# Six-rotor lidar survey drone

**Who and why**
- Survey firms map quarries, forests and power lines with a lidar sensor. They need a drone that one person can carry to the site and set up alone.
- We build specialist aircraft and sell them through dealers, who also repair them. A damaged arm must be replaceable at the dealer's bench.
- Volume: 100 a year.

**Flight**
- Payload: 2.5 kg. The mount must hold 50 N downward.
- With the standard sensor: 7.4 kg ready to fly, 40 minutes in the air, 750 W in hover.
- The pack must be 22.2 V nominal, to suit customers' chargers.

**Standard sensor (given)**
- 1.25 kg; body 106 x 136 x 104 mm.
- Neck with M33 x 1 thread, 14 mm spigot and a hole for a 3 mm key.
- 12 to 24 V, 22 W, with its own satellite antenna input.
- It may feel at most a fifth of the rotors' once-per-turn shake in hover.
- At least 130 mm between sensor and ground.

**Navigation**
- Heading comes from two satellite antennas at least 0.9 m apart, with no blade above them.

**Size**
- In flight: at most 1.65 m across the propeller tips.
- For transport: within 650 x 600 mm in plan and 600 mm high.

**Handling and safety**
- Getting ready to fly, packing up, battery change and sensor change without tools.
- One switch on the aircraft cuts the supply of all six drives. A single broken switch lead must not end a flight.
- Fair-weather use up to 40 °C. Spray that gets in must drain.

**Making it**
- No dedicated tooling for large housings.
- We do not cut carbon fibre in house.

---

## What six rotors must lift

My mass budget comes to about 7.9 kg with the standard sensor and 9.1 kg with the full payload. That is 12.9 N and 14.9 N per rotor in hover. For climbing and gusts I design each arm for 28 N, or 168 N in all, 1.9 times the heaviest take-off weight.

Disc size decides the flight time. An 18 inch (457 mm) propeller at 12.9 N needs 73 W of ideal power, so six need 438 W. At 60% overall efficiency, plus 30 W for sensor and avionics, hover takes about 760 W. With 15 inch propellers the same sum gives 910 W. With 22 inch ones and the same tip gap, the tip circle grows to about 1.77 m, which is too wide. I take 18 inch.

The rotors stand 498 mm out along their arms. The closest pair is 494 mm apart, which leaves 37 mm between tips in plan. The tip circle is 1.46 m.

## Two motors hang, so two antennas see the sky

The body is only about 220 mm wide, so it cannot hold antennas 0.9 m apart. Masts beyond the rotors would add length to fold. Instead the two side motors hang under their pods, and an antenna sits on top of each. The antennas are 996 mm apart. The side propellers turn about 98 mm lower than the corner ones, and no blade passes over an antenna.

## Arms that fold down

Rigid arms cannot meet the transport size. Unplugged arms would mean six power connections to make in the field. Arms that fold sideways get in each other's way: the hinges are about 220 mm apart, but each arm reaches about 305 mm beyond its hinge.

So the arms fold down by 90 degrees, 223 mm out. The folded pods stay about 117 mm above the ground, and the plan is about 587 x 520 mm.

The hinge pin lies 6.5 mm below the tube's axis, so lift presses the butt faces together. A captive collar with an M30 x 1 thread locks them, and six turns free it. Disc springs brake the fold with an estimated 0.9 N m, close to the moment of the arm's own weight, so a released arm does not drop freely.

The arm tubes are bought carbon, 20 x 18 mm, on 22 x 20 mm stubs. The worst bending is where a side stub leaves its clamp: 28 N x 428 mm / 331 mm³ = 36 MPa, which is modest for roll-wrapped carbon. The hinge fittings are turned from 7075, because thread, spigot and butt face must run true.

## Frame inside, nylon outside

A load-bearing moulded body would need the large tooling that we don't have. I use a frame of flat 2 mm carbon plates, which an outside shop cuts and drills to our drawings. Six milled 6061 root blocks stand between the two upper plates and clamp the stubs. Three laser-cut crosses carry the shear down to the belly plate. With the two plates of the payload mount the carbon plates weigh about 0.25 kg. In 7075 they could be cut here, but would weigh 0.45 kg, and the missed mass outweighs that.

A side arm at 28 N loads the plates above and below its root block with 28 N x 438 mm / 42 mm = 290 N in their plane, or 12 MPa at the holes of its four M3 screws, which is low for carbon laminate. The bending of the upper plate round its window is still to be worked out. With layers in four directions it has about 45 GPa against 71 GPa for aluminium, so it gives about 1.6 times as much.

Body shell, nose and top cover are sintered in PA12 with 1.8 mm walls and carry no rotor loads. Sintering makes the vents, bosses and overlaps without tooling, but holes need play: the cover's M3 holes are 3.6 mm.

## Motors, shafts and blades

Each propeller is driven directly. At full payload a rotor needs 91 W of ideal power, or about 130 W at 70% propeller efficiency. At an estimated 386 rad/s that is 0.34 N m, against 0.41 N m rated. At 28 N it needs about 0.63 N m against a peak of 0.65. The peak margin is thin: before release the torque at 28 N must be measured, and above 0.65 N m a stronger stator is needed.

Stator and magnet ring are bought; base, bell and shaft are turned. Two 6 x 15 x 5 mm bearings sit 18.5 mm apart between centres. A shim takes the thrust at one end and a wave spring preloads the other. They swap ends for a hanging motor, so one shaft serves both.

The folding blades are bought in balanced pairs. At 5,500 rpm a 20 g blade with its mass centre 100 mm out pulls 0.020 x 576² x 0.10 = 660 N. A 4 mm shoulder bolt takes this in double shear between a milled hub and a 3 mm hub plate, at about 26 MPa. Bending governs: 660 N x 9 mm / 4 / 6.3 mm³ = 236 MPa, while hardened 420 steel yields above 1,000 MPa.

The milled 6061 pods also serve as heat sinks for the speed controllers.

## The battery under the hub

A pack on top would take the room of switch, antennas and avionics. It goes under the hub and slides out at the rear. Thirty 21700 cells give 22.2 V x 27.5 Ah = 610 Wh from a 2.17 kg block. The six controllers limit themselves to 6 x 21 = 126 A, within the block's 130 A for ten seconds.

The sintered tray has ramped runners, and two 8 mm pins that align the pack before the poles meet. The plug floats by 0.8 mm. It sits low, so the pack goes in only one way up. Two quarter-turn latches press the pack against foam.

## A quiet place for the sensor

A rigid mount would pass on all the shake. Four hollow silicone dampers of 4.8 N/mm carry about 1.35 kg, which resonates up and down at √(19,200 / 1.35) / 2π = 19 Hz. Against an estimated 57 Hz in hover, 1 / ((57/19)² - 1) = 0.13 gets through.

The dampers stand on a hanger plate and the sensor hangs from a plate on top of them, so its weight compresses the rubber. If the dampers tear, the upper plate cannot fall through the lower plate's 40 mm opening.

A turned coupling takes the neck. Its key reaches lower than the ring's thread, so the ring cannot start on a sensor that is turned wrongly.

## Legs

Upright legs at the same sockets would stand only 115 mm apart. Splayed by 25 degrees, the skids are 406 mm apart. I assume a 3 g landing at 9.1 kg: 134 N per leg at 146 mm gives 19.6 N m. A flat tie between the legs, 25 mm below the belly, takes this as about 770 N, or 92 MPa at its eyes. Without the tie, the belly plate would have to take it in bending.

## Leads and the stop switch

Each arm carries a power pair and a throttle lead; the side arms add a coaxial lead. A fold draws 16.5 mm of lead from a 35 mm reserve coiled in the tube. Across the hinge a braid takes the rub, and a nylon liner covers the tube's cut end.

The arming switch has two poles in two separate loops. Either loop keeps the drives supplied, so one broken lead does not stop them. Opening the switch opens both.

## Assembly and service

Root blocks, power board, braces and upper plate go together first, then belly, tray and shells. Arms with their motors slide in and are plugged in through the open upper plate. Flight controller and cover follow, then payload mount, legs and propellers.

To change an arm, the dealer lifts the cover, pulls the arm's plugs and undoes two screws.

## Check against the brief

- **Payload 2.5 kg, 50 N:** met on hover torque; the mount's 50 N is to be tested.
- **Mass 7.4 kg:** missed, at about 7.9 kg, although carbon plates save 0.2 kg. Before release the frame's stiffness with these softer plates must be worked out, and milled parts and housings must lose another 0.2 kg. In the model the root blocks already have an arch cut out, but this further 0.2 kg is not out yet. Question to the buyer: is 7.7 kg acceptable?
- **Hover power 750 W:** missed, at about 760 W. At 7.7 kg it would be 6 x 70.5 W / 0.6 + 30 W = 735 W if the assumed 60% holds, which must be measured in hover.
- **40 minutes:** not shown. 610 Wh x 0.85 / 760 W gives 41 minutes, but the 60% and the usable 85% are assumed, and the thinner air at 40 °C takes about 790 W, which leaves 39. At 735 W it gives 42, or 41 at 40 °C, so the mass must come down first; to be flown.
- **22.2 V pack:** met, 6 x 3.7 V in series.
- **Sensor interface and supply:** the neck's interface is met, with M33 x 1 ring, 14 mm bore and 3 mm key. The rear top antenna feeds its satellite input. The payload output of 13.4 V lies within 12 to 24 V, and at 2 A it gives 27 W against 22 W; to be tested under load.
- **Shake:** 0.13 up and down by calculation, against 0.2; sway and rocking are not worked out, so to be tested.
- **Ground clearance:** met, 147 mm.
- **Antenna spacing and clear sky:** met, 996 mm.
- **Flight size:** met, 1.46 m.
- **Transport size:** met, about 587 x 520 x 534 mm.
- **No tools in the field:** met. The sensor takes eight turns of its ring, and its antenna lead and safety wire come off by hand.
- **Arm change at the dealer's:** met; under the cover it takes the arm's plugs and two screws.
- **Stop switch:** provided for in the circuit; to be tested.
- **Heat and spray:** vents and drains are there; to be tested.
- **Tooling and carbon:** met. The housings need no moulds, and carbon tubes and plates arrive cut and drilled.
- **One person, 100 a year:** not shown. Carrying and setting up alone must be tried, and the shops asked about capacity.

The weak spots are the mass, the softer plates, the thin peak torque margin, and the wear of the braid at the hinge, which needs a folding test.

design.py (build123d, millimetres) builds the pieces and their assembly, and ends with product, the parts list, where each made piece names the folder of its shop programs. Its other words: bodies: what moves as one, the first standing still; joins: how the copies of a body hold; joints: a tree, each at 0 in the pose drawn; stops: copies that meet at the end of a range; couples: gears, screws, belts and cables; followers: pushed along until they touch; cables: drawn only; order: each copy with the way it comes from, and how far; show: about six seconds of the product at work; yearly: how many are made in a year; spec: the ratings, loads, sizes and flows of such a product; drives: what moves each axis; tools: tool points with their payload; balances: it walks, flies, swims or balances. Part 1 of 4:

FILE: design.py
"""Z up, the nose toward -y."""
import functools
import math

from build123d import *


# ---------------------------------------------------------------- arms
ARM_Z = 429  # height of the arm axes
REACH = 498  # from an arm's origin to its rotor
JOINT_R = 215  # from an arm's origin to the butt faces of its hinge
CORNER_SHIFT = 8  # the four corner arms start this far beside the keel line
# name, x of the origin, heading, motor hangs below, sense of turning seen from above, heading of the first blade
ARMS = [
    ("front right", CORNER_SHIFT, -60, False, -1, -36),
    ("right", 0, 0, True, 1, -30),
    ("rear right", CORNER_SHIFT, 60, False, -1, 108),
    ("rear left", -CORNER_SHIFT, 120, False, 1, 107),
    ("left", 0, 180, True, -1, 50),
    ("front left", -CORNER_SHIFT, 240, False, 1, -63),
]
GLUE_GAP = 0.1  # on the diameter, round every bonded tube
TUBE_D, TUBE_BORE = 20, 18
STUB_D, STUB_BORE = 22, 20
BLOCK_L, BLOCK_W, BLOCK_DOWN, BLOCK_UP = 20, 30, 25, 15
ARCH_W, ARCH_TOP, ARCH_R, CROSS_W = 18, -13, 4, 8  # lighten the root block
CLAMP_BORE, CLAMP_Y, CLAMP_SEAT, CLAMP_SLIT, CLAMP_TAP, CLAMP_HEAD_D = STUB_D + 0.05, 14, 5, 1, 6, 6  # its clamp
STUB_LANES = [(2.5, 3, 3), (-2.5, 3, 3), (-1.4, 6.8, 2), (1.4, 6.8, 1.8)]  # y, z and diameter of plus, minus, throttle and antenna lead at the root
STUB_GRIP = 40  # how deep their grommet sits in the stub, so that the plugs hang on free lead
BLOCK_HOLES = [(x, y) for x in (-7, 7) for y in (-12, 12)]
BLOCK_R = {True: 60, False: 86}  # middle of a side and of a corner root block

# Hinge and lock; x runs outward from the butt faces.
KNUCKLE_D, HEAD_L = 28.6, 15  # the sleeve's head; the collar pulls on the 45 degree shoulder behind it
LOCK_D, LOCK_PITCH, LOCK_CORE, LOCK_L, ROOT_X = 30, 1, 28.9, 6, -10  # M30 x 1 on the root fitting
LOCK_RING, LOCK_RING_W, MOUTH_D = (28, 1.5), 2.2, 30.5  # O-ring in the thread's relief, whose drag keeps the collar tight
SPIGOT_L, SPIGOT_BORE, SPIGOT_DEPTH = 24, 17, 27
CLOCK_D, CLOCK_L, CLOCK_Z, STUB_PIN_X, TUBE_PIN_X = 2.5, 22, -1.5, -22, 30  # cross pins that back up both bonds; a jig sets the twist while these cure
CLOCK_HOLE = CLOCK_D + 0.05
POTTED_HOLE = 3.2  # in the carbon tubes, which are cut and drilled to 0.2; the bond's epoxy fills it round the pin
PIN_X, PIN_Z, PIN_D, PIN_L, PIN_PLAY = 8, -6.5, 5, 12, 0.05  # the hinge pin is a shoulder screw
PIN_HEAD, PIN_THREAD = (10, 3), (4, 4.5)  # diameter and length; both end inside the knuckle, which the collar slides over
DOWEL_PRESS = 0.02  # a dowel's hole is reamed this much under its size
TONGUE_W, TONGUE_R, HEEL, HEEL_L = 7, 5.5, 6, 4  # the heel stops the fold
BUSH_D, BUSH_L = 7, 6
THRUST_T, BRAKE_H = 0.5, 1.1  # washers and disc springs that brake the fold with 0.9 N m
FORK_W = TONGUE_W + 2 * THRUST_T
PIN_SEAT = FORK_W / 2 + BRAKE_H - PIN_L  # y of the face that the pin's shoulder is screwed against
WAY_D, WAY_Z, WAY_BUSH = 11, 5.1, (10, 7)  # cable way through the root fitting; bore and length of its nylon bush
SLEEVE_WAY_D, SLEEVE_WAY_Z = 12, 4.3  # cable way through the sleeve
LINER_PLAY = 0.3  # on the diameters of the liner that leads the harness from there into the tube
LINER_WAY = [(12, 10, SLEEVE_WAY_Z), (17, 8.8, 3.6), (25, 8.8, 3.6), (28.4, 10.8, 2.6)]  # x, diameter and z of its passage
HINGE_LANES, BRAID_D, BRAID_Z = [(1.7, 3), (-1.7, 3), (-1.2, 6.2), (1.2, 6.2)], 7.8, 4  # the leads, and the braid round them
BRAID_X = (-46, 56)  # its ends, under adhesive shrink sleeve; a fold leaves the outer one beyond the liner and the cross pin
SLEEVE_D, SLEEVE_L, TUBE_SEAT = 24, 52, 18
COLLAR_D, COLLAR_FROM, COLLAR_TO, COLLAR_LIP = 33, -9, 20, SLEEVE_D + 0.2
RING_X, RING_WIRE = 49.2, 1.6  # snap ring that keeps the collar on its sleeve
COLLAR_TRAVEL = 28
FOLD = 90

# ---------------------------------------------------------------- pods; z runs from the arm axis toward the motor
POD_R, POD_HALF, TAIL_X, TAIL_HALF, TAIL_R = 29, 13, -46, 14, 3
POD_WALL, DECK_T, BULKHEAD_X, TUBE_END_X, POD_WAY_D = 1.2, 3.5, -25, -26.5, TUBE_BORE
POD_BOSS_W, POD_POST_D, DECK_RIM, SKIRT_GAP, COVER_TAP = 23, 6, 1.5, 0.3, 4.2
POD_PINS, PIN_HEAD_ROOM = (-41, -31), (6.4, 2)  # screws that pin the tube and end flush with its bore, and the room of their heads
DASH, DASH_ANGLES, DASH_Z = (6, 2.5, 0.4), (62, 92), (0.5, 6.5)  # sunk dashes in both flanks
COVER_T = 2.6
COVER_HOLES = [(24.2, 0), (-35.5, 8.5), (-35.5, -8.5)]
MOTOR_PCD, PILOT_D, PILOT_H = 25, 17, 1  # motor face: four M3 on a 25 circle
MOTOR_HOLES = [(MOTOR_PCD / 2 * math.cos(math.radians(a)), MOTOR_PCD / 2 * math.sin(math.radians(a))) for a in range(45, 360, 90)]
PHASE_Y, PHASE_PITCH, PHASE_SLOT = 20, 5, (16, 6)  # where the three motor leads pass
LANES = [(2.6, -3.6, 3), (-2.6, -3.6, 3), (0, -6.3, 2), (0, 2, 1.8)]  # y, z and diameter of plus, minus, throttle and antenna lead at the pod
SLACK_X, SLACK_R, SLACK_PITCH, SLACK_QUARTERS = 64, 5, 40, 13  # 35 of spare lead coiled in the arm tube, of which a fold takes 16.5
GRIP_X, GRIP_L = -54, 8  # slit rubber bush that grips the leads in the tube
ESC_R, ESC_HALF, BOARD_T, PAD_T = 26.5, 20.5, 1.6, 1.5
ESC_HOLES = [(14, 16), (-14, 16), (0, -22)]  # M2.5
LIMITER_D = 4.5  # spacers that carry a screw's clamp through something soft
ESC_SUPPLY, ESC_SIGNAL = [(-15, 4), (-15, -4)], (-8, -5)  # plus, minus; the signal socket
LEAD_RECESS = (6, 1.5)  # in the deck, under the ends of the supply leads
DOME_R, DOME_BAND, DOME_TOP_R, DOME_H, DOME_TAIL_H, DOME_WALL = 30, 7, 22, 26, 11, 2
SCALLOP_D, SCALLOP_R, SCALLOP_ANGLE = 6.2, 26, 52  # in the dome's slope
CAP_D, CAP_H, CAP_PCD = 42, 25, 26

# ---------------------------------------------------------------- motors; z runs from the pod's deck
BASE_D, BASE_T, BASE_HUB_D, BASE_HUB_H, BASE_SEAT_D, BASE_TOP = 56, 2, 31, 5.5, 23, 22.5
STATOR_D, STATOR_BORE, STATOR_Z, STATOR_H, SLOTS, POLES = 50, 20, 10, 8, 24, 28
COIL_RISE, AIR_GAP, MAGNET_T = 2.5, 0.4, 1.4
BEARING_BORE, BEARING_D, BEARING_W, BEARING_LAND = 6, 15, 5, 13.4  # 696
BEARING_Z = (-PILOT_H, BASE_TOP - BEARING_W)
BELL_D, BELL_BORE, BELL_FROM, BELL_ROOF, BELL_TOP = 58, 56, 3, 23.5, 26
YOKE_SEAT, YOKE_H = 19, 10  # the magnet ring's shoulder in the bell
BOSS_D, BOSS_TOP = 21, 29
VENT_D, VENT_PCD, VENTS = 12, 38, 8
BELL_EDGE = 0.3  # chamfer on rim, boss and vents, which a hand meets
PROP_PILOT, PROP_HOLES = 4, [(0, -6), (0, 6)]  # propeller seat: 4 pilot, two M3 at 12
SHAFT_HEAD_D, SHAFT_HEAD_T, SHAFT_END, SHAFT_TOP, SHAFT_BLEND = 7, 1, -3.9, 33, 0.5
JOURNAL_D = BEARING_BORE - 0.02  # ground to 5.98 to 5.99, so that both inner rings slide on
SHAFT_SEAT_D, SHAFT_PRESS, SHAFT_LEAD_IN = 6.2, 0.02, 0.8  # the bell's reamed bore clears the journal, and is pressed only onto the step under the head
SHIM_T = BELL_ROOF - BASE_TOP  # room of the shim at one end of the bearings, and of the wave spring at the other
CLIP_D, CLIP_T = 5, 0.7  # DIN 6799 5
CLIP_Z = BEARING_Z[0] - SHIM_T - CLIP_T

# ---------------------------------------------------------------- propellers; z runs from the bell's boss
PROP_D, PIVOT_R = 457, 16
HUB_T, HUB_HALF, HUB_END_R, STOP_H, HUB_SEAT = 4, 10.5, 7, 8.5, 3.2
HUB_RECESS = SHAFT_HEAD_T + 0.2
PIVOTS = [(PIVOT_R, 0), (-PIVOT_R, 0)]
PIVOT_D, PIVOT_L, PIVOT_PLAY = 4, 12, 0.03  # a blade turns on a shoulder bolt, whose shoulder ends inside the hub plate
PIVOT_HEAD, PIVOT_THREAD = (7, 2), (3, 5.5)  # diameter and length
ROOT_BUSH = (5.5, 4)  # outside and length of the steel-backed bush in a blade's root
WASHER_T, PLATE_T, PLATE_WAIST = 0.5, 3, 6
ROOT_R, ROOT_T, NECK_L = 7.5, 4.5, 11
ROOT_PLAY = 0.3  # between a moulded root and the stop block
STOP_X = PIVOT_R - ROOT_R - ROOT_PLAY
BLADE_Z = HUB_T + WASHER_T + ROOT_T / 2
PLATE_Z = BLADE_Z + ROOT_T / 2 + WASHER_T
BLADE_FOLD = 90 + round(math.degrees(ROOT_PLAY / (HUB_HALF - 1)), 1)  # where a blade's neck meets the corner of the block
# from the pivot: leading edge, trailing edge, pitch angle, thickness, thickness at the edges, camber
BLADE = [
    (NECK_L, ROOT_R, -ROOT_R, 0, ROOT_T, ROOT_T, 0),
    (26, 10, -13, 12, 4.2, 2.2, 0.4),
    (46, 14, -24, 18, 3.8, 1.1, 1.2),
    (70, 16, -29, 16.5, 3.3, 0.9, 1.7),
    (98, 15, -27, 13, 2.8, 0.9, 1.6),
    (128, 12.5, -23, 10, 2.3, 0.9, 1.3),
    (158, 10, -18.5, 8, 1.9, 0.9, 1),
    (186, 7.5, -14.5, 7, 1.6, 0.9, 0.7),
    (203, 5, -12, 6.5, 1.4, 0.9, 0.5),
    (PROP_D / 2 - PIVOT_R, 1, -10, 6, 1.2, 0.9, 0.3),
]

# ---------------------------------------------------------------- fuselage
SHEET_T = 2
BELLY_Z = 325
SHELL_Z = BELLY_Z + SHEET_T
BRACE_H, BRACE_HALF, BRACE_T, BRACE_BAR, BRACE_FOOT = 75, 44, 6, 4, (7, 14)  # crosses between belly and lower plate
BRACES = [(70, 0, 90), (-70, 0, 90), (0, -100, 0)]  # x, y and heading: one on each side of the battery, one in front
LOWER_Z = SHELL_Z + BRACE_H
WAIST_Z = LOWER_Z + SHEET_T
UPPER_Z = ARM_Z + BLOCK_UP
RIM_Z, TOP_Z, HATCH_Z, WALL = 452, 459, 461.5, 1.8
BAY_HALF, BAY_FRONT, REAR_Y = 79, -93, 113
HUB_SIDE, HUB_CORNER, HUB_END = 77, 93.5, 43
# height, y of the ridge, outer edge of the face, outer edge of the cheek
NOSE = [
    (SHELL_Z, -141, (38, -139.5), (56, -132)),
    (343, -142, (17, -141), (55, -131)),
    (400, -143, (17, -142), (55, -131)),
    (422, -158, (26, -153), (48, -127)),
    (RIM_Z, -165, (52, -155), (49, -125)),
]
RIDGE_HALF = 6  # flat along the ridge
# height, outer edge of the front facet, outer edge of the flank: the raised keel, which spreads at the chin
KEEL = [(SHELL_Z, (18, -142.5), (39, -141.6)), (346, (9, -147), (20, -143.5)), (408, (9, -147), (20, -143.5))]
LIP, LIP_TOP = [(40, -141), (84, -121), (84, -108), (BAY_HALF, -89)], 341  # bumper under the nose
EYE = (68, 333, 5)  # x, z and diameter of the drain eyes in the bumper
BROW = [(10, 447), (38, 447), (16, 425)]  # triangles drawn in the forehead by a groove
GROOVE_W, GROOVE_DEPTH = 1.2, 0.6
GUSSET_X, GUSSET_DROP, WEEP = 53, 18, (57, 408, 2.5)  # facet under the hub's front corners; x, z and diameter of the hole over it
STUB_BOSS = (26, 8)  # collar on the shoulder
SHOULDER_X, SHOULDER_HALF, SHOULDER_END, SHOULDER_Z = 101, 30, 17, 408  # bulge round each side arm
SLOT_Y, SLOT_PITCH, SLOT_COUNT, SLOT_W, SLOT_Z, SLOT_H = 7, 12.3, 14, 5, 369, 54
PANEL, PANEL_AT, PANEL_STUD, STUD_INSET = (192, 68), (10, 367), 3.6, 5.5  # line round the vents, with a round head in each corner
FLUTES, FLUTE_Y, FLUTE_L = (419, 428, 436, 444), -60, 58
GILLS, GILL_Z, GILL_L, GILL_ANGLE = (58, 69, 80), 441, 22, -45
INSERT_D, INSERT_L, INSERT_BOSS = 4, 5, 9
SEAM_Y, SEAM_GAP, LAP_L, LAP_T = -88, 0.2, 5, 1.5  # the nose's tongues lie behind the body's walls
BODY_RIM, NOSE_RIM = [(x, y) for x in (-71.5, 71.5) for y in (-55, 55)] + [(0, 107.5)], [(0, -157.5)]
BODY_SKIRT, NOSE_SKIRT = [(x, y) for x in (-73.5, 73.5) for y in (-83, 107)], [(-77.5, -115), (77.5, -115)]
RIM_HOLES, SKIRT_HOLES = BODY_RIM + NOSE_RIM, BODY_SKIRT + NOSE_SKIRT
RIM_HOLE_D = 3.6  # ISO 273 coarse for M3, as cover and shells are sintered
ROOF_RIBS, RIB_H = (-125, -97, 42, 95), 3
POSTS = [(x + s * BRACE_HALF * math.cos(math.radians(a)), y + s * BRACE_HALF * math.sin(math.radians(a))) for x, y, a in BRACES for s in (1, -1)]
UPPER_WINDOW = [(24, -51), (31, -66), (52, -54), (52, -32), (46, -22)]  # a quarter of the opening over the arms' plugs
HATCH, HATCH_Y = (70, 120), -5
MAST_AT, MAST_Z, EAR_AT, EAR_R = (76, -14), 463, (70, 105), 10  # the two upright antennas
EAR_T, JACK_ROOM = 5.5, 11  # thickness round their jacks
MAST_BOX, LAMP_Y, LAMP_Z = (24, 28), -7, 457
SWITCH_AT, SWITCH_D, SWITCH_FLANGE_D = (52, -33), 16, 18
SWITCH_L, SWITCH_TAG, SWITCH_ROOM = 27, (2.8, 0.5, 6), 20  # its body behind the panel, its solder tags, and the notch for it in the upper plate
SWITCH_TAGS = [(x, y) for y in (-3.5, 3.5) for x in (-3, 3)]  # two poles
WHIP_AT, WHIP_DROP, WHIP_L, WHIP_LEAN = (91, 6), 32, 182, 38
SMA_D, SMA_PITCH, SMA_HOLE, SMA_L, SMA_PANEL = 6.35, 0.706, 6.6, 11, 2  # SMA, 1/4-36
JACK_DROP = 5.4  # from the panel to the lead of a right-angle jack
ANTENNA_D, ANTENNA_H, ANTENNA_GAP = 27, 67, 4

# Electronics
STACK = [(x, y) for x in (-22.5, 22.5) for y in (-22.5, 22.5)]  # M3 on a 45 square
SPACER_L, DECK_POST_L, POST_OD, GEL_T = 5, 22, 6, 3
PDB, PDB_Z = (82, 116), WAIST_Z + SPACER_L
PDB_TOP = PDB_Z + BOARD_T
FC_DECK, FC_DECK_Z = 54, PDB_TOP + DECK_POST_L
FC, FC_Z = (38, 50, 17), FC_DECK_Z + SHEET_T + GEL_T
MODULE, MODULE_Y, MODULE_HOLES = (52, 36, 9), 70, (-20, 20)  # RTK receiver aft, radio forward
COAX_PORTS, COAX_PORT = (-17, 17), (4, 3)  # their MMCX sockets
FEED_R, FEED_PITCH, FEED_H = {True: 35, False: 53}, 5, 12  # XT30 sockets of a side and of a corner arm on the power board
SIGNAL_AT = [(35, -24), (33, -12.5), (35, 26), (-35, 24), (-33, 12.5), (-35, -26)]  # the arms' throttle sockets
XT30, XT30_NOSE = (5.2, 10.2, 2.5), (3.8, 8.8, 5.5)  # AMASS XT30U: foot and keyed nose of the socket
GH_SOCKET, GH_PLUG = (5.75, 4.25, 4.05), (3.75, 3, 5.7)  # JST GH, two poles
VOLTS, HOVER_AMPS, MOTOR_AMPS = 22.2, 6, (13, 21)  # each motor: from the battery in hover; rated and peak
LEAD_HOLE, INLET_HOLE, FEED_HOLE = 2.15, 4.4, 1.8  # plated holes for 16 AWG, 10 AWG and XT30
PDB_INLET = [(6, -51), (-6, -51)]  # battery plus, minus
PDB_PORTS = {"power A": (-14, 52), "power B": (-14, 43), "signals": (9, 52), "payload": (-13, -36), "cover": (5, -33)}

# Battery, all of it
CELL_D, CELL_L, CELL_PITCH, CELL_GRID, CELLS_Y = 21.7, 71, 22.5, (5, 3), 18.5  # 6S5P of sleeved 21700 cells at their largest, in staggered holders
ROW_PITCH, HOLDER_T = 19.5, 4
PACK_HALF, PACK_FRONT, PACK_Z, PACK_H, PACK_WALL = 64, -78, 332, 66, 1.6
PACK_NOSE, PACK_BROW, PACK_PLAY, PACK_LIFT = 3, 5, 0.3, 3  # lead-in chamfer, wall in front of the lid, play in the guides, room in the mouth
PACK_HOLES = [(x, y) for x in (-58.5, 58.5) for y in (-67.5, 107.5)]
BMS, TAP_STRIP = (78, 1.6, 46), (4, 6.4)  # protection board, and the terminal strips along its edges
BMS_HOLES, BMS_BOSS, BMS_TAP = [(x, z) for x in (-29, 29) for z in (-17, 17)], (7, 4), 4  # it is screwed to four bosses of the front cell holder, whose blind nuts keep the screws off the cells
PLUG, PLUG_Z, PLUG_FLANGE, PLUG_HOLES = (22, 11), 349, (42, 15, 4), (-16, 16)  # 150 A class; it lies low, so that the pack goes in one way up only
PLUG_FLOAT, PLUG_BUSH = 0.8, (4, 6, 4.8)  # the plug floats on two rubber bushes
POLE_D, POLE_PITCH, POLE_L, DATA_PINS = 6, 11, 8, (-2.5, 0, 2.5)
LEAD_Y, LEAD_BEND, TERMINAL_X, LUG_D, LUG_L = -67, 15, 13, 6, 14  # the pack's 10 AWG leads turn up to ring lugs
TERMINAL_Z = PLUG_Z + 2 * LEAD_BEND - LUG_D / 2
RUNNER_X, RUNNER_W, TRAY_WALL, GUIDE_H, GUIDE_T = 31, 7, 4, 16, 2
BULKHEAD_Y, TRAY_END, RAMP_L, PACK_STOP = -82, 110, 14, 0.5  # the pack can go this much deeper than the latches hold it
TRAY_SLEEVE = (3.2, LIMITER_D, 3)  # as long as the nylon under a tray screw's head is thick
TRAY_FEET = [(x, -75) for x in (-RUNNER_X, RUNNER_X)]  # screws that keep the bulkhead from tipping
DOWEL_X, DOWEL_D, DOWEL_L = 52, 8, 16  # guide pins that locate the pack before its poles meet
DOWEL_PLAY = 0.8  # on the diameter of their sintered sockets: the runners carry the pack, and the plug's float takes up the rest
BUFFER, BUFFER_X = (20, 16, 6), 32  # foam that presses the pack against its latches
HOLD_DOWN, HOLD_DOWN_X = (8, 100, 6), 60  # foam that presses it onto its runners
LATCH_X, LATCH_Z, LATCH_L, LATCH_TAIL, LATCH_W, LATCH_T = 30, 413, 22, 10, 12, 5
PEG_D, LATCH_RAMP, LATCH_WALL, LATCH_SPRING_H = 5, 2, 3.5, 3
PLUNGER, BALL_D, DIMPLE = (5, 7), 4, 1.6  # ball plunger that keeps a latch shut

# ---------------------------------------------------------------- landing gear
SKID_X, SKID_D, SKID_BORE, SKID_L = 203, 16, 14, 325
FOOT_D, FOOT_HEAD, FOOT_NECK_D, FOOT_L, FOOT_END, FOOT_R = 25, 19, 20, 38, 5, 4
SKID_Z = FOOT_D / 2
SPLAY, LEG_D, LEG_BORE, LEG_L = 25, 25, 23, 324
LEG_X = SKID_X - (BELLY_Z - SKID_Z) * math.tan(math.radians(SPLAY))
SOCKET_FLANGE, SOCKET_STEP, SOCKET_D, SOCKET_FLATS, SOCKET_L = (33, 50), 11, 31, 30, 42
SOCKET_FLOOR, SOCKET_WAY_D, SOCKET_BOLT = 8, 21, 28  # along the leg
SOCKET_BORE, SOCKET_TAP = LEG_D + 0.05, 10
SOCKET_HOLES = [(x, y) for x in (-10, 10) for y in (-20, 20)]  # M4
TIE_X, TIE_Z = LEG_X + SOCKET_BOLT * math.sin(math.radians(SPLAY)), BELLY_Z - SOCKET_BOLT * math.cos(math.radians(SPLAY))
TIE_W, TIE_EYE, TIE_HOLE = 6, 8.4, 4.2  # strap between the two leg bolts
TEE_FLOOR = (BELLY_Z - SKID_Z) / math.cos(math.radians(SPLAY)) - SOCKET_FLOOR - LEG_L
TEE_D, TEE_H, TEE_SLEEVE_D, TEE_SLEEVE_L, TEE_LUG_W, TEE_SLIT = 30, 46, 20, 56, 11, 2
TEE_PLAY = 0.3  # on the diameter of both sintered bores, before the screws draw them shut
TEE_SCREWS, TEE_WASHER = [(-18.5, 40), (-19, 15)], (3.2, 9, 0.8)  # tightened to 0.45 N m, which puts 14 MPa on the nylon under the wide washers
TEE_PIN, TEE_PIN_Z, TEE_PIN_HOLE = (5, TEE_D), 30, 5.5  # spring pin through tee and leg, and its hole in the leg

# ---------------------------------------------------------------- payload
NECK_Y = -8
HANGERS, HANGER_L = [(x, y) for x in (-50, 50) for y in (-50, 76)], 30
MOUNT_T = 2
HANGER_Z = BELLY_Z - HANGER_L - MOUNT_T
DAMPERS, DAMPER_D, DAMPER_H = [(x, NECK_Y + y) for x in (-27, 27) for y in (-40, 40)], 16, 16
DAMPER_END, DAMPER_WALL, DAMPER_TAP = (13, 2), 1.2, 4.5  # hollow, with a nut bonded in each end: 19 Hz under the sensor, against 57 Hz of the rotors in hover
FLOAT_Z = HANGER_Z + MOUNT_T + DAMPER_H
BARREL_D, BARREL_L, BARREL_BORE, BARREL_FLANGE_D, BARREL_FLANGE_T, BARREL_PCD = 28, 42, 14, 31.5, 4, 21
KEY_R, KEY_D, KEY_L, KEY_OUT = 11, 3, 16, 10  # dowel that clocks the sensor; it reaches lower than the ring's thread
NECK_D, NECK_PITCH, NECK_CORE, NECK_H, NECK_SPIGOT = 33, 1, 31.9, 17, 13  # M33 x 1
CONTACT_L, CONTACT_PIN, CONTACT_PCD = 12, (1.5, 0.5), 7  # the contact block, and its spring pins as the sensor's spigot presses them in
CONTACT_TOP, BARREL_WAY_D = NECK_SPIGOT + CONTACT_PIN[1] + CONTACT_L, 12  # the shoulder that it lies against, and the cable way above
KEYWAY, SET_SCREW_Z, SET_SCREW_L = (3.1, 1.5), 21, 8  # a set screw in its keyway clocks it to the sensor's key
NUT_D, NUT_DOWN, NUT_UP = 38, 8, 17
NUT_RING, NUT_RING_W, NUT_RING_Z = (25, 2), 2.6, 10.5  # O-ring on the barrel, whose drag keeps the ring tight
NUT_CLIP_Z, NUT_RECESS = 15.8, (31.6, 2.2)  # snap ring that keeps the ring down, so that it pushes the sensor out as well
LANYARD_HOLES, LANYARD_HOLE = [(42, 52), (42, 77)], 2  # the sensor's safety wire hangs from the hanger plate
NECK_Z = FLOAT_Z - BARREL_L
SENSOR, SENSOR_Y, SENSOR_R = (106, 136, 104), 3, 9
SENSOR_PORT = (-52, -67)  # y and z of its antenna socket, from the top of the neck
LOOP_AT, LOOP_HOLE = (-34, -92), 8  # where the payload lead leaves the belly
INLINE_AT, INLINE_D, INLINE_L, INLINE_LEAN = (-34, -94, 289), 11, 50, 50

# Metric coarse threads: pitch, tap drill, clearance hole
THREAD = {2.5: (0.45, 2.05, 2.9), 3: (0.5, 2.5, 3.4), 4: (0.7, 3.3, 4.5)}
SUNK_D = 6.8  # countersink for ISO 10642 M3
TAP_DEPTH = 7  # of a blind M3 hole
LEAD_IN = 0.4
UP = (Align.CENTER, Align.CENTER, Align.MIN)
DOWN = (Align.CENTER, Align.CENTER, Align.MAX)


# ================================================================ shared sketches and features
def outline(points, plane=Plane.XY, inset=0, radius=0):
    """A polygon on a plane, drawn in by inset, its corners rounded."""
    with BuildSketch(plane) as sketch:
        Polygon(*points, align=None)
        if inset:
            offset(amount=-inset, kind=Kind.INTERSECTION)
        if radius:
            fillet(sketch.vertices(), radius)
    return sketch.sketch


def dog_bone(half, eye, waist):
    """A strap with a round eye at each end."""
    with BuildSketch() as sketch:
        Rectangle(2 * half, waist)
        with Locations((half, 0), (-half, 0)):
            Circle(eye / 2)
        fillet([v for v in sketch.vertices() if abs(abs(v.Y) - waist / 2) < 0.01], 3)
    return sketch.sketch


def both_sides(points):
    """The whole outline from its half on +x."""
    return list(points) + [(-x, y) for x, y in reversed(points) if x]


def level(z):
    return Plane.XY.offset(z)


def facing(point, normal):
    return Plane(origin=point, z_dir=normal)


def bore(plane, points, d, depth):
    """Flat-bottomed holes that go from a plane into the piece."""
    with Locations(plane), Locations(*points):
        Cylinder(d / 2, depth, align=DOWN, mode=Mode.SUBTRACT)


def tapped(plane, points, d, depth):
    """Blind tapped holes: the thread at its major diameter, the tap drill three pitches deeper."""
    pitch, core, _ = THREAD[d]
    bore(plane, points, d, depth)
    bore(plane, points, core, depth + 3 * pitch)


def sunk(plane, points, depth):
    """M3 clearance holes with countersinks."""
    with Locations(plane), Locations(*points):
        CounterSinkHole(THREAD[3][2] / 2, SUNK_D / 2, depth, counter_sink_angle=90)


def groove(points, normal=(0, -1, 0)):
    """A seam line through points that lie on a face."""
    for start, end in zip(map(Vector, points), map(Vector, points[1:])):
        with Locations(Plane(origin=(start + end) / 2, x_dir=(end - start).cross(Vector(normal)), z_dir=end - start)):
            Box(GROOVE_W, 2 * GROOVE_DEPTH, (end - start).length + GROOVE_W / 2, mode=Mode.SUBTRACT)


def underside(z):
    """A plane that looks down; its y runs against the piece's."""
    return Plane(origin=(0, 0, z), x_dir=(1, 0, 0), z_dir=(0, 0, -1))


def flipped(points):
    return [(x, -y) for x, y in points]


def ring_of(pcd, count, start=0):
    return [(pcd / 2 * math.cos(math.radians(start + 360 * k / count)), pcd / 2 * math.sin(math.radians(start + 360 * k / count))) for k in range(count)]


def in_plan(arm, along, across):
    """A point given along and across an arm, seen from above."""
    turn = math.radians(arm[2])
    return arm[1] + along * math.cos(turn) - across * math.sin(turn), along * math.sin(turn) + across * math.cos(turn)


BLOCK_SCREWS = [in_plan(arm, BLOCK_R[arm[3]] + x, y) for arm in ARMS for x, y in BLOCK_HOLES]
STUB_SCREWS = [in_plan(arm, BLOCK_R[arm[3]], 0) for arm in ARMS]
CLAMP_SCREWS = [in_plan(arm, BLOCK_R[arm[3]], CLAMP_Y) for arm in ARMS]
LEG_SCREWS = [(s * (LEG_X + x), y) for s in (1, -1) for x, y in SOCKET_HOLES]
MODULE_SCREWS = [(x, s * MODULE_Y) for s in (1, -1) for x in MODULE_HOLES]
BARREL_HOLES = ring_of(BARREL_PCD, 4, 45)
CAP_HOLES = ring_of(CAP_PCD, 3)


# ================================================================ fuselage
BAY_PLAN = both_sides([(BAY_HALF, BAY_FRONT), (BAY_HALF, REAR_Y)])
HUB_PLAN = both_sides([(HUB_END, -REAR_Y), (HUB_SIDE, -HUB_CORNER), (HUB_SIDE, HUB_CORNER), (HUB_END, REAR_Y)])
RIM_PLAN = both_sides([(RIDGE_HALF, NOSE[-1][1]), NOSE[-1][2], (NOSE[-1][3][0], -109.5), (HUB_SIDE, -HUB_CORNER), (HUB_SIDE, HUB_CORNER), (HUB_END, REAR_Y)])
BELLY_PLAN = both_sides([*LIP, (BAY_HALF, REAR_Y)])


def nose_sections(inset):
    return [outline(both_sides([(RIDGE_HALF, ridge), face, cheek, (cheek[0], -80)]), level(z), inset) for z, ridge, face, cheek in NOSE]


def keel_sections(inset):
    return [outline(both_sides([facet, flank, (flank[0], -125)]), level(z), inset) for z, facet, flank in KEEL]


def shoulder_sections(side, inset):
    """The bulge round a side arm, from inside the wall to its end face."""
    rows = [(HUB_SIDE - 4, SHOULDER_HALF, RIM_Z), (HUB_SIDE + 11, SHOULDER_HALF - 4, RIM_Z), (SHOULDER_X - inset, SHOULDER_END, ARM_Z + 15)]
    return [outline(both_sides([(half - 6, SHOULDER_Z), (half, SHOULDER_Z + 8), (half, top - 7), (half - 4, top)]), Plane.YZ.offset(side * x), inset) for x, half, top in rows]


@functools.cache
def fuselage_skin():
    """Faceted sleeve round the frame: nose, battery bay, and the hub that the arms pass through."""
    with BuildPart() as part:
        extrude(outline(BAY_PLAN, level(SHELL_Z), radius=2), WAIST_Z - SHELL_Z)
        extrude(outline(HUB_PLAN, level(WAIST_Z)), RIM_Z - WAIST_Z)
        loft(nose_sections(0), ruled=True)
        loft(keel_sections(0), ruled=True)
        loft([outline(both_sides(LIP), level(z), inset) for z, inset in ((SHELL_Z, 0), (LIP_TOP - 4, 0), (LIP_TOP, 3))], ruled=True)
        for side in (1, -1):
            loft(shoulder_sections(side, 0), ruled=True)
            with Locations(facing((side * SHOULDER_X, 0, ARM_Z), (side, 0, 0))):
                Cylinder(STUB_BOSS[0] / 2, STUB_BOSS[1], align=UP)
        # The room inside
        extrude(outline(BAY_PLAN, level(SHELL_Z), WALL), WAIST_Z - SHELL_Z - WALL, mode=Mode.SUBTRACT)
        extrude(outline(HUB_PLAN, level(WAIST_Z - WALL), WALL), RIM_Z - WAIST_Z + WALL, mode=Mode.SUBTRACT)
        loft(nose_sections(WALL), ruled=True, mode=Mode.SUBTRACT)
        loft(keel_sections(WALL), ruled=True, mode=Mode.SUBTRACT)
        extrude(outline(both_sides([*LIP[:3], (BAY_HALF - 1, -85)]), level(SHELL_Z), 3), LIP_TOP - SHELL_Z - 3, mode=Mode.SUBTRACT)
        for side in (1, -1):
            loft(shoulder_sections(side, SMA_PANEL), ruled=True, mode=Mode.SUBTRACT)
        with Locations(*[Location((arm[1], 0, ARM_Z), (0, 0, arm[2])) * Pos(BLOCK_R[arm[3]] + 35, 0, 0) for arm in ARMS]):
            Cylinder(STUB_D / 2 + 0.4, 36, rotation=(0, 90, 0), mode=Mode.SUBTRACT)
    return part.part


def insert_bosses(plane, points):
    """Bosses behind a plane, bored for threaded inserts."""
    with Locations(plane), Locations(*points):
        Cylinder(INSERT_BOSS / 2, INSERT_L + 4, align=DOWN)
    bore(plane, points, INSERT_D, INSERT_L + 2)


def make_nose_shell():
    """Front of the fuselage, over the battery plug and its leads."""
    skin = fuselage_skin()
    with BuildPart() as part:
        split(skin, bisect_by=Plane.XZ.offset(SEAM_GAP - SEAM_Y), keep=Keep.TOP)
        insert_bosses(level(RIM_Z), NOSE_RIM)
        insert_bosses(underside(SHELL_Z), flipped(NOSE_SKIRT))
        for wall, front, low, high in ((BAY_HALF, BAY_FRONT + 1, LIP_TOP + 4, WAIST_Z - 6), (HUB_SIDE, -HUB_CORNER - 0.5, WAIST_Z + 2, ARM_Z - 8)):
            with Locations(*[(side * (wall - WALL - SEAM_GAP - LAP_T / 2), front, low) for side in (1, -1)]):
                Box(LAP_T, SEAM_Y + LAP_L - front, high - low, align=(Align.CENTER, Align.MIN, Align.MIN))
        (low, low_ridge, low_face, _), (high, ridge, face, _) = NOSE[-2:]
        corner = lambda x: -REAR_Y + (x - HUB_END) * (REAR_Y - HUB_CORNER) / (HUB_SIDE - HUB_END)

        def on_brow(x, z):
            up = (z - low) / (high - low)
            y, edge_x, edge_y = (a + (b - a) * up for a, b in zip((low_ridge, *low_face), (ridge, *face)))
            return x, y + (edge_y - y) * (abs(x) - RIDGE_HALF) / (edge_x - RIDGE_HALF), z

        for side in (1, -1):
            # The facet that closes the hub's corner from below, and the hole over it
            back, end = BAY_FRONT + 1, HUB_SIDE - 1
            rows = [(WAIST_Z - GUSSET_DROP, BAY_FRONT + 0.5, BAY_FRONT + 0.5), (WAIST_Z, corner(GUSSET_X), corner(end)), (WAIST_Z + WALL, corner(GUSSET_X) + 0.5, corner(end) + 0.5)]
            loft([outline([(side * x, y) for x, y in ((GUSSET_X, inner), (end, outer), (end, back), (GUSSET_X, back))][::side], level(z)) for z, inner, outer in rows], ruled=True)
            bore(Plane.XZ.offset(2 - corner(WEEP[0])), [(side * WEEP[0], WEEP[1])], WEEP[2], 6)
            # A triangle in the forehead
            groove([on_brow(side * x, z) for x, z in BROW + BROW[:1]])
        # Drain eyes in the bumper
        bore(Plane.XZ.offset(-LIP[0][1]), [(side * EYE[0], EYE[1]) for side in (1, -1)], EYE[2], 19)
    return part.part


def make_body_shell():
    """Sides and rear of the fuselage, with the vent slots and the mouth of the battery bay."""
    skin = fuselage_skin()
    with BuildPart() as part:
        split(skin, bisect_by=Plane.XZ.offset(-SEAM_Y), keep=Keep.BOTTOM)
        with Locations((0, REAR_Y, SHELL_Z)):
            Box(2 * (PACK_HALF + PACK_LIFT), 10, PACK_Z + PACK_H + PACK_LIFT - SHELL_Z, align=UP, mode=Mode.SUBTRACT)
        rear = Plane(origin=(0, REAR_Y, LATCH_Z), x_dir=(1, 0, 0), z_dir=(0, 1, 0))
        with Locations((0, REAR_Y - 1, PACK_Z + PACK_H + PACK_LIFT)):
            Box(2 * HUB_END - 2, LATCH_WALL - 1, 30, align=(Align.CENTER, Align.MAX, Align.MIN))
        insert_bosses(level(RIM_Z), BODY_RIM)
        insert_bosses(underside(SHELL_Z), flipped(BODY_SKIRT))
        insert_bosses(rear, [(LATCH_X, 0), (-LATCH_X, 0)])
        # Seats of the ball plungers, and the peg that stops each latch shut and open
        detents, beside = [(s * LATCH_X, -LATCH_TAIL) for s in (1, -1)], (LATCH_W + PEG_D) / 2 + 0.05
        with Locations(rear):
            with Locations(*detents):
                Cylinder(INSERT_BOSS / 2, PLUNGER[1] + WALL, align=DOWN)
            with Locations(*[(s * (LATCH_X + beside), beside) for s in (1, -1)]):
                Cylinder(PEG_D / 2, LATCH_T - 1, align=UP)
        bore(rear, detents, PLUNGER[0] + 2 * GLUE_GAP, PLUNGER[1])
        bore(level(SHOULDER_Z + SMA_PANEL + 1), [WHIP_AT], SMA_HOLE, SMA_PANEL + 2)
        # Flutes and gills in the hub's sides, the panel line and the vent slots of the bay
        with BuildSketch(Plane.YZ.offset(HUB_SIDE), Plane.YZ.offset(-HUB_SIDE)):
            with Locations(*[(FLUTE_Y, z) for z in FLUTES]):
                SlotOverall(FLUTE_L, 2.5)
            with Locations(*[(y, GILL_Z) for y in GILLS]):
                SlotOverall(GILL_L, 3.5, rotation=GILL_ANGLE)
        with BuildSketch(Plane.YZ.offset(BAY_HALF), Plane.YZ.offset(-BAY_HALF)):
            with Locations(PANEL_AT):
                RectangleRounded(*PANEL, 3)
                RectangleRounded(PANEL[0] - 3, PANEL[1] - 3, 1.5, mode=Mode.SUBTRACT)
                with GridLocations(PANEL[0] - 2 * STUD_INSET, PANEL[1] - 2 * STUD_INSET, 2, 2):
                    Circle(PANEL_STUD / 2 + 0.8)
                    Circle(PANEL_STUD / 2, mode=Mode.SUBTRACT)
        extrude(amount=GROOVE_DEPTH, both=True, mode=Mode.SUBTRACT)
        with BuildSketch(Plane.YZ):
            with Locations((SLOT_Y, SLOT_Z)), GridLocations(SLOT_PITCH, 0, SLOT_COUNT, 1):
                Rectangle(SLOT_W, SLOT_H)
        extrude(amount=BAY_HALF + 1, both=True, mode=Mode.SUBTRACT)
    return part.part


def make_top_cover():
    """Chamfered lid with a raised panel over the flight controller, the antenna mast and the ear of the sensor's antenna."""
    with BuildPart() as part:
        loft([outline(RIM_PLAN, level(z), inset) for z, inset in ((RIM_Z, 0), (RIM_Z + 3, 0), (TOP_Z, 5))], ruled=True)
        panel = both_sides([(HATCH[0] / 2 - 12, HATCH_Y - HATCH[1] / 2), (HATCH[0] / 2, HATCH_Y - HATCH[1] / 2 + 16), (HATCH[0] / 2, HATCH_Y + HATCH[1] / 2)])
        loft([outline(panel, level(TOP_Z), -3), outline(panel, level(HATCH_Z))], ruled=True)
        with BuildSketch(level(RIM_Z)):
            with Locations(MAST_AT):
                RectangleRounded(*MAST_BOX, 3)
        extrude(amount=MAST_Z - RIM_Z)
        # The room inside
        with BuildPart(mode=Mode.SUBTRACT):
            loft([outline(RIM_PLAN, level(z), inset) for z, inset in ((RIM_Z, WALL), (RIM_Z + 2.2, WALL), (TOP_Z - WALL, 5.6))], ruled=True)
            extrude(outline(panel, level(RIM_Z), 1), HATCH_Z - WALL - RIM_Z)
            with Locations(*[(0, y, TOP_Z - WALL - RIB_H + 0.2) for y in ROOF_RIBS]):
                Box(2 * HUB_SIDE, WALL, 2 * RIB_H, align=UP, mode=Mode.SUBTRACT)
        with BuildSketch(level(RIM_Z)):
            with Locations(MAST_AT):
                RectangleRounded(MAST_BOX[0] - 4, MAST_BOX[1] - 4, 1)
        extrude(amount=MAST_Z - EAR_T - RIM_Z, mode=Mode.SUBTRACT)
        with Locations((MAST_AT[0] + MAST_BOX[0] / 2 - 2, LAMP_Y, RIM_Z)):
            Box(8, 6.4, LAMP_Z + 3.2 - RIM_Z, align=(Align.MAX, Align.CENTER, Align.MIN), mode=Mode.SUBTRACT)
        with BuildSketch(level(TOP_Z)):
            SlotCenterPoint((EAR_AT[0] - 5, EAR_AT[1] - 9), EAR_AT, 2 * EAR_R)
        extrude(amount=-EAR_T)
        for at, top in ((MAST_AT, MAST_Z), (EAR_AT, TOP_Z)):
            bore(underside(RIM_Z), flipped([at]), JACK_ROOM, top - SMA_PANEL - RIM_Z)
        with Locations(level(RIM_Z)), Locations(*RIM_HOLES):
            Cylinder(INSERT_BOSS / 2, TOP_Z - RIM_Z - 1, align=UP)
        bore(level(TOP_Z), RIM_HOLES, 6.4, TOP_Z - RIM_Z - 3)
        bore(level(TOP_Z), RIM_HOLES, RIM_HOLE_D, TOP_Z - RIM_Z)
        bore(level(MAST_Z), [MAST_AT, EAR_AT], SMA_HOLE, MAST_Z - RIM_Z)
        bore(level(TOP_Z), [SWITCH_AT], SWITCH_D + 0.3, WALL)
        bore(facing((MAST_AT[0] + MAST_BOX[0] / 2, LAMP_Y, LAMP_Z), (1, 0, 0)), [(0, 0)], 5.1, 3)
    return part.part


def star_plan(margin):
    """Corners of a centre plate just past two root blocks: a pair at the front right arm, and a pair at the right arm."""
    front, side = ARMS[0], ARMS[1]
    out, half = BLOCK_R[False] + BLOCK_L / 2 + 1.5, BLOCK_W / 2 + margin
    return [in_plan(front, out, -half), in_plan(front, out, half)], [in_plan(side, BLOCK_R[True] + BLOCK_L / 2 + 1.5, s * half) for s in (-1, 1)]


def make_lower_plate():
    """Carries root blocks and boards."""
    corner, _ = star_plan(1)
    edge = HUB_SIDE - WALL - 0.7
    with BuildPart() as part:
        with BuildSketch():
            add(outline(both_sides([(BRACE_HALF + 5, BRACES[2][1] - 5), (BRACE_HALF + 5, -88.5), corner[1], (edge, -42), (edge, 42), *flipped(corner[::-1])]), radius=3))
            with Locations((0, -78), (0, 76)):
                RectangleRounded(44, 24, 6, mode=Mode.SUBTRACT)
            RectangleRounded(32, 80, 6, mode=Mode.SUBTRACT)
            with Locations(*[(x, y) for x in (-42, 42) for y in (-36, 36)]):
                RectangleRounded(24, 26, 6, mode=Mode.SUBTRACT)
        extrude(amount=SHEET_T)
        bore(level(SHEET_T), BLOCK_SCREWS + POSTS + STACK, THREAD[3][2], SHEET_T)
    return part.part


def make_upper_plate():
    """A ring that ties the root blocks together and carries the radios."""
    corner, side = star_plan(4)
    half = [*corner, in_plan(ARMS[0], BLOCK_R[False] - 2, BLOCK_W / 2 + 4), (66, -46), (side[0][0], -36)]
    with BuildPart() as part:
        with BuildSketch():
            add(outline(both_sides(half + flipped(half[::-1])), radius=3.5))
            add(outline(both_sides(UPPER_WINDOW + flipped(UPPER_WINDOW[::-1])), radius=5), mode=Mode.SUBTRACT)
            with Locations(SWITCH_AT):
                Circle(SWITCH_ROOM / 2, mode=Mode.SUBTRACT)
        extrude(amount=SHEET_T)
        bore(level(SHEET_T), BLOCK_SCREWS + STUB_SCREWS + MODULE_SCREWS, THREAD[3][2], SHEET_T)
        bore(level(SHEET_T), CLAMP_SCREWS, CLAMP_HEAD_D + 0.2, SHEET_T)
    return part.part


def make_belly_plate():
    """Takes the legs, the battery and the payload."""
    with BuildPart() as part:
        with BuildSketch():
            add(outline(BELLY_PLAN, radius=2))
            with Locations((0, -52)):
                RectangleRounded(50, 32, 6, mode=Mode.SUBTRACT)
            with Locations((0, 72)):
                RectangleRounded(54, 64, 6, mode=Mode.SUBTRACT)
            with Locations((0, -121)):
                RectangleRounded(60, 22, 6, mode=Mode.SUBTRACT)
            with Locations(*[(x, y) for x in (-56, 56) for y in (-116, -70, 60, 96)]):
                RectangleRounded(22, 16, 6, mode=Mode.SUBTRACT)
        extrude(amount=SHEET_T)
        bore(level(SHEET_T), POSTS + HANGERS + SKIRT_HOLES + TRAY_FEET, THREAD[3][2], SHEET_T)
        bore(level(SHEET_T), LEG_SCREWS, THREAD[4][2], SHEET_T)
        bore(level(SHEET_T), [LOOP_AT], LOOP_HOLE, SHEET_T)
    return part.part


def make_frame_brace():
    """A cross that stands on edge between belly plate and lower plate; the three of them carry weight, sway and twist."""
    rise = (BRACE_H - BRACE_FOOT[1]) / 2
    with BuildPart() as part:
        with BuildSketch() as sketch:
            for sense in (1, -1):
                Rectangle(2 * math.hypot(BRACE_HALF, rise), BRACE_BAR, rotation=sense * math.degrees(math.atan2(rise, BRACE_HALF)))
            with GridLocations(2 * BRACE_HALF, 2 * rise, 2, 2):
                Rectangle(*BRACE_FOOT)
            fillet([v for v in sketch.vertices() if abs(v.X) < BRACE_HALF and abs(abs(abs(v.Y) - rise) - BRACE_FOOT[1] / 2) > 0.1], 1)
        extrude(amount=BRACE_T)
        for x in (-BRACE_HALF, BRACE_HALF):
            for sense in (1, -1):
                tapped(facing((x, sense * BRACE_H / 2, BRACE_T / 2), (0, sense, 0)), [(0, 0)], 3, TAP_DEPTH)
    return part.part


def block_profile():
    """End view of a root block, with the ear of its clamp."""
    half, ear = BLOCK_W / 2, CLAMP_Y + CLAMP_HEAD_D / 2 + 0.5
    with BuildSketch(Plane.YZ) as sketch:
        Polygon((-half, -BLOCK_DOWN), (half, -BLOCK_DOWN), (half, ARCH_TOP + 1), (ear, ARCH_TOP + 4), (ear, CLAMP_SEAT), (half, CLAMP_SEAT + 3), (half, BLOCK_UP), (-half, BLOCK_UP), align=None)
        fillet([v for v in sketch.vertices() if abs(v.X - half) < 0.01 and -BLOCK_DOWN + 1 < v.Y < BLOCK_UP - 1], ARCH_R)
        with Locations((0, ARCH_TOP)):
            RectangleRounded(ARCH_W, BLOCK_DOWN, ARCH_R, align=(Align.CENTER, Align.MAX), mode=Mode.SUBTRACT)
    return sketch.sketch

def make_root_block():
    """Stands between the centre plates and clamps an arm's stub: with the cover off, its plugs pulled and two screws undone, the arm draws out."""
    with BuildPart() as part:
        extrude(block_profile(), BLOCK_L / 2, both=True)
        with Locations(Plane.YZ.offset(BLOCK_L / 2)):
            CounterSinkHole(CLAMP_BORE / 2, CLAMP_BORE / 2 + LEAD_IN, BLOCK_L, counter_sink_angle=90)
        with Locations((0, 0, ARCH_TOP)):
            Box(CROSS_W, 2 * BLOCK_W, BLOCK_DOWN, align=DOWN, mode=Mode.SUBTRACT)
        tapped(level(BLOCK_UP), BLOCK_HOLES, 3, TAP_DEPTH)
        tapped(underside(-BLOCK_DOWN), BLOCK_HOLES, 3, TAP_DEPTH)
        bore(level(BLOCK_UP), [(0, 0)], 3, BLOCK_UP)
        # The clamp: seat of its screw, clearance above the slit, thread below
        bore(level(BLOCK_UP), [(0, CLAMP_Y)], CLAMP_HEAD_D, BLOCK_UP - CLAMP_SEAT)
        bore(level(CLAMP_SEAT), [(0, CLAMP_Y)], THREAD[3][2], CLAMP_SEAT)
        tapped(level(0), [(0, CLAMP_Y)], 3, CLAMP_TAP)
        Box(BLOCK_L, BLOCK_W, CLAMP_SLIT, align=(Align.CENTER, Align.MIN, Align.CENTER), mode=Mode.SUBTRACT)
    return part.part


def make_controller_deck():
    """Carries only the flight controller, and lifts out through the upper plate."""
    with BuildPart() as part:
        with BuildSketch():
            RectangleRounded(FC_DECK, FC_DECK, 4)
            Circle(10, mode=Mode.SUBTRACT)
        extrude(amount=SHEET_T)
        bore(level(SHEET_T), STACK, THREAD[3][2], SHEET_T)
    return part.part


def make_power_board():
    with BuildPart() as part:
        with BuildSketch():
            RectangleRounded(*PDB, 4)
        extrude(amount=BOARD_T)
        bore(level(BOARD_T), STACK, 3.2, BOARD_T)
        bore(level(BOARD_T), PDB_INLET, INLET_HOLE, BOARD_T)
        bore(level(BOARD_T), [in_plan(arm, FEED_R[arm[3]], side * FEED_PITCH / 2) for arm in ARMS for side in (1, -1)], FEED_HOLE, BOARD_T)
    return part.part


# ================================================================ battery
def make_battery_tray():
    """Two ramped runners with flared guides, and the bulkhead that carries plug, guide pins and buffers."""
    high, guide, top = PACK_Z - SHELL_Z, PACK_HALF + PACK_PLAY, PLUG_Z - SHELL_Z + 11
    front, ramp = BULKHEAD_Y - TRAY_WALL, TRAY_END - RAMP_L
    wall = Plane(origin=(0, BULKHEAD_Y, PLUG_Z - SHELL_Z), x_dir=(1, 0, 0), z_dir=(0, 1, 0))
    with BuildPart() as part:
        with BuildSketch():
            with Locations(*[(math.copysign((RUNNER_X + guide + GUIDE_T) / 2, x), y) for x, y in HANGERS]):
                Rectangle(guide + GUIDE_T - RUNNER_X, 14)
            with Locations(*TRAY_FEET):
                Circle(INSERT_BOSS / 2)
        extrude(amount=high)
        with Locations((0, front, 0)):
            Box(2 * (guide + GUIDE_T), TRAY_WALL, top, align=(Align.CENTER, Align.MIN, Align.MIN))
        for side in (1, -1):
            extrude(outline([(front, 0), (TRAY_END, 0), (TRAY_END, 1), (ramp, high), (front, high)], Plane.YZ.offset(side * RUNNER_X)), RUNNER_W / 2, both=True)
            inner = [(guide, front), (guide, ramp), (guide + GUIDE_T, TRAY_END)]
            extrude(outline([(side * x, y) for x, y in [(x + GUIDE_T, y) for x, y in inner] + inner[::-1]][::side]), GUIDE_H)
            extrude(outline([(front + 1, 0), (front - 10, 0), (front + 1, top - 2)], Plane.YZ.offset(side * (PLUG_FLANGE[0] / 2 + 4.5))), 1.2, both=True)
        # Guide pins, each with the collar that stops the pack
        with Locations(wall), Locations((DOWEL_X, 0), (-DOWEL_X, 0)):
            Cylinder(DOWEL_D / 2 + 3, PACK_FRONT - PACK_STOP - BULKHEAD_Y, align=UP)
            Cylinder(DOWEL_D / 2, DOWEL_L - 3, align=UP)
            with Locations((0, 0, DOWEL_L - 3)):
                Cone(DOWEL_D / 2, DOWEL_D / 2 - 1.5, 3, align=UP)
        with BuildSketch(wall):
            RectangleRounded(PLUG[0] + 2 * PLUG_FLOAT, PLUG[1] + 2 * PLUG_FLOAT, 2)
        extrude(amount=-TRAY_WALL, mode=Mode.SUBTRACT)
        bore(wall, [(x, 0) for x in PLUG_HOLES], INSERT_D, TRAY_WALL)
        bore(level(high), TRAY_FEET, INSERT_D, high)
        bore(underside(0), LEG_SCREWS, 9, 3)
        bore(level(high), HANGERS, 6.4, high - TRAY_SLEEVE[2])
        bore(level(high), HANGERS, LIMITER_D + 0.1, high)
    return part.part


PACK_RIM = PACK_H - PACK_WALL
CELLS_W, CELLS_L, CELLS_H = (CELL_GRID[0] + 0.5) * CELL_PITCH, 2 * CELL_L + 6, CELL_PITCH + (CELL_GRID[1] - 1) * ROW_PITCH
BMS_FACE, CELLS_Z = CELLS_Y - CELLS_L / 2, PACK_Z + PACK_WALL + CELLS_H / 2
BMS_BACK, TERMINAL_TOP = BMS_FACE - BMS_BOSS[1], TERMINAL_Z - CELLS_Z
LID_BOSS = 4  # how far the lid's screw bosses reach into the case


def pack_block(inset):
    """The pack's box, with the lead-in chamfer round its front face."""
    with BuildPart() as part:
        with Locations((0, PACK_FRONT + inset, inset)):
            Box(2 * (PACK_HALF - inset), REAR_Y - PACK_FRONT - 2 * inset, PACK_H - 2 * inset, align=(Align.CENTER, Align.MIN, Align.MIN))
        fillet(part.edges().filter_by(Axis.Z).group_by(Axis.Y)[-1], 3 - inset)
        chamfer(part.edges().group_by(Axis.Y)[0], PACK_NOSE - inset / 2)
    return part.part


def make_battery_case():
    """Tub for cells and protection board, with a grip sunk into its rear wall."""
    outside, room, front = pack_block(0), pack_block(PACK_WALL), Plane.XZ.offset(-PACK_FRONT)
    dowels, deep = [(s * DOWEL_X, PLUG_Z - PACK_Z) for s in (1, -1)], BULKHEAD_Y + DOWEL_L - PACK_FRONT + 1
    with BuildPart() as part:
        add(outside)
        add(room, mode=Mode.SUBTRACT)
        with Locations((0, PACK_FRONT + PACK_BROW, PACK_RIM)):
            Box(3 * PACK_HALF, REAR_Y - PACK_FRONT, PACK_WALL, align=(Align.CENTER, Align.MIN, Align.MIN), mode=Mode.SUBTRACT)
        with Locations(*[(0, CELLS_Y + s * (CELLS_L / 2 + 1), 0) for s in (1, -1)]):
            Box(2 * PACK_HALF - 1, PACK_WALL, 8, align=UP)
        with Locations(*PACK_HOLES):
            Cylinder(4.2, PACK_RIM - LID_BOSS, align=UP)
        bore(level(PACK_RIM - LID_BOSS), PACK_HOLES, 2.3, 10)
        # Slots in the floor let heat, gas and water out
        with Locations((0, CELLS_Y, 0)), GridLocations(CELL_PITCH, CELL_L, 2, 2), GridLocations(5, 0, 3, 1):
            Box(2, 50, PACK_WALL, align=UP, mode=Mode.SUBTRACT)
        with Locations((0, REAR_Y - 10, 30)):
            Box(64, 20, 28)
            with Locations((0, 1, -3)):
                Box(60, 18.5, 18, mode=Mode.SUBTRACT)
            with Locations((0, -2, 0)):
                Box(60, 12.5, 24.5, mode=Mode.SUBTRACT)
        # Sockets of the guide pins, and the seat of the connector
        with Locations(front):
            with Locations(*dowels):
                Cylinder(DOWEL_D / 2 + 2, deep + 1, align=DOWN)
                CounterSinkHole((DOWEL_D + DOWEL_PLAY) / 2, DOWEL_D / 2 + 1, deep, counter_sink_angle=90)
            with Locations((0, PLUG_Z - PACK_Z)):
                Box(PLUG_FLANGE[0] + 2, PLUG_FLANGE[1] + 2, TRAY_WALL, align=DOWN)
        with BuildSketch(front):
            with Locations((0, PLUG_Z - PACK_Z)):
                RectangleRounded(PLUG[0] + 0.6, PLUG[1] + 0.6, 2)
        extrude(amount=-TRAY_WALL, mode=Mode.SUBTRACT)
        sunk(front, [(x, PLUG_Z - PACK_Z) for x in PLUG_HOLES], TRAY_WALL)
    return part.part


def make_battery_lid():
    with BuildPart() as part:
        extrude(outline(both_sides([(PACK_HALF, PACK_FRONT + PACK_BROW + 0.2), (PACK_HALF, REAR_Y)]), radius=3), PACK_WALL)
        with Locations(*PACK_HOLES):
            Cylinder(3.7, LID_BOSS, align=DOWN)
        # Ribs that keep the cells from sliding endways
        with Locations(*[(0, CELLS_Y + s * (CELLS_L / 2 + 1), 0) for s in (1, -1)]):
            Box(2 * PACK_HALF - 5, PACK_WALL, 4, align=DOWN)
        bore(level(PACK_WALL), PACK_HOLES, 5.9, 3)
        bore(level(PACK_WALL), PACK_HOLES, 3.2, PACK_WALL + LID_BOSS)
    return part.part


def make_battery_latch():
    """Turn button: its ramp presses the battery into the buffers, its tail bears on the shell and takes the detent's ball."""
    with BuildPart() as part:
        with BuildSketch():
            SlotCenterPoint((0, (LATCH_L - LATCH_TAIL) / 2), (0, LATCH_L), LATCH_W)
        extrude(amount=LATCH_T)
        chamfer(part.edges().group_by(Axis.Z)[0], LATCH_RAMP)
        with BuildSketch(level(LATCH_T)):
            SlotCenterPoint((0, LATCH_L - 4), (0, LATCH_L + 3), 3)
        extrude(amount=5)
        bore(level(LATCH_T), [(0, 0)], 4.3, LATCH_T)
        with Locations((0, -LATCH_TAIL, 0)):
            Cone(DIMPLE, DIMPLE / 4, 0.75 * DIMPLE, align=UP, mode=Mode.SUBTRACT)
    return part.part


# ================================================================ arms
# Turned profiles are (radius, place along the axis).
SPIGOT_R, SPIGOT_END = (STUB_BORE - GLUE_GAP) / 2, ROOT_X - SPIGOT_L
FITTING_SPIGOT = [(SPIGOT_R - 0.5, SPIGOT_END), (SPIGOT_R, SPIGOT_END + 0.5), (SPIGOT_R, ROOT_X), (LOCK_D / 2, ROOT_X)]
SPIGOT_MOUTH = [(SPIGOT_BORE / 2 + LEAD_IN, SPIGOT_END), (SPIGOT_BORE / 2, SPIGOT_END + LEAD_IN)]
FITTING_THREAD = [(LOCK_D / 2 - 0.6, 0), (LOCK_D / 2, -0.6)]
DRILL_POINT = 1 / math.tan(math.radians(70))  # height of a 140 degree point, by its radius
SEAT_R, WAY_END = (TUBE_D + GLUE_GAP) / 2, TUBE_SEAT + 0.5
on_shoulder = lambda d: (d / 2, HEAD_L + (KNUCKLE_D - d) / 2)
SLEEVE_OUTSIDE = [(KNUCKLE_D / 2, 0), on_shoulder(KNUCKLE_D), on_shoulder(SLEEVE_D), (SLEEVE_D / 2, SLEEVE_L - 0.6), (SLEEVE_D / 2 - 0.6, SLEEVE_L)]
SLEEVE_INSIDE = [(SEAT_R + LEAD_IN, SLEEVE_L), (SEAT_R, SLEEVE_L - LEAD_IN), (SEAT_R, TUBE_SEAT)]
# Grooves are radius, from, to.
FITTING_GROOVE = (LOCK_RING[0] / 2, -LOCK_L - LOCK_RING_W, -LOCK_L)
snap_groove = lambda d, place: (d / 2 + 0.1 - RING_WIRE / 2, place - RING_WIRE / 2 - 0.05, place + RING_WIRE / 2 + 0.05)
SLEEVE_GROOVE = snap_groove(SLEEVE_D, RING_X)
COLLAR_THREAD = (0.5 - LOCK_L, 1.5 * LOCK_PITCH)
COLLAR_OUTSIDE = [(COLLAR_D / 2 - 0.4, COLLAR_FROM), (COLLAR_D / 2, COLLAR_FROM + 0.4), (COLLAR_D / 2, COLLAR_TO - 1.5), (COLLAR_D / 2 - 1.5, COLLAR_TO)]
COLLAR_MOUTH = [(MOUTH_D / 2 + 0.3, COLLAR_FROM), (MOUTH_D / 2, COLLAR_FROM + 0.5), (MOUTH_D / 2, COLLAR_THREAD[0])]
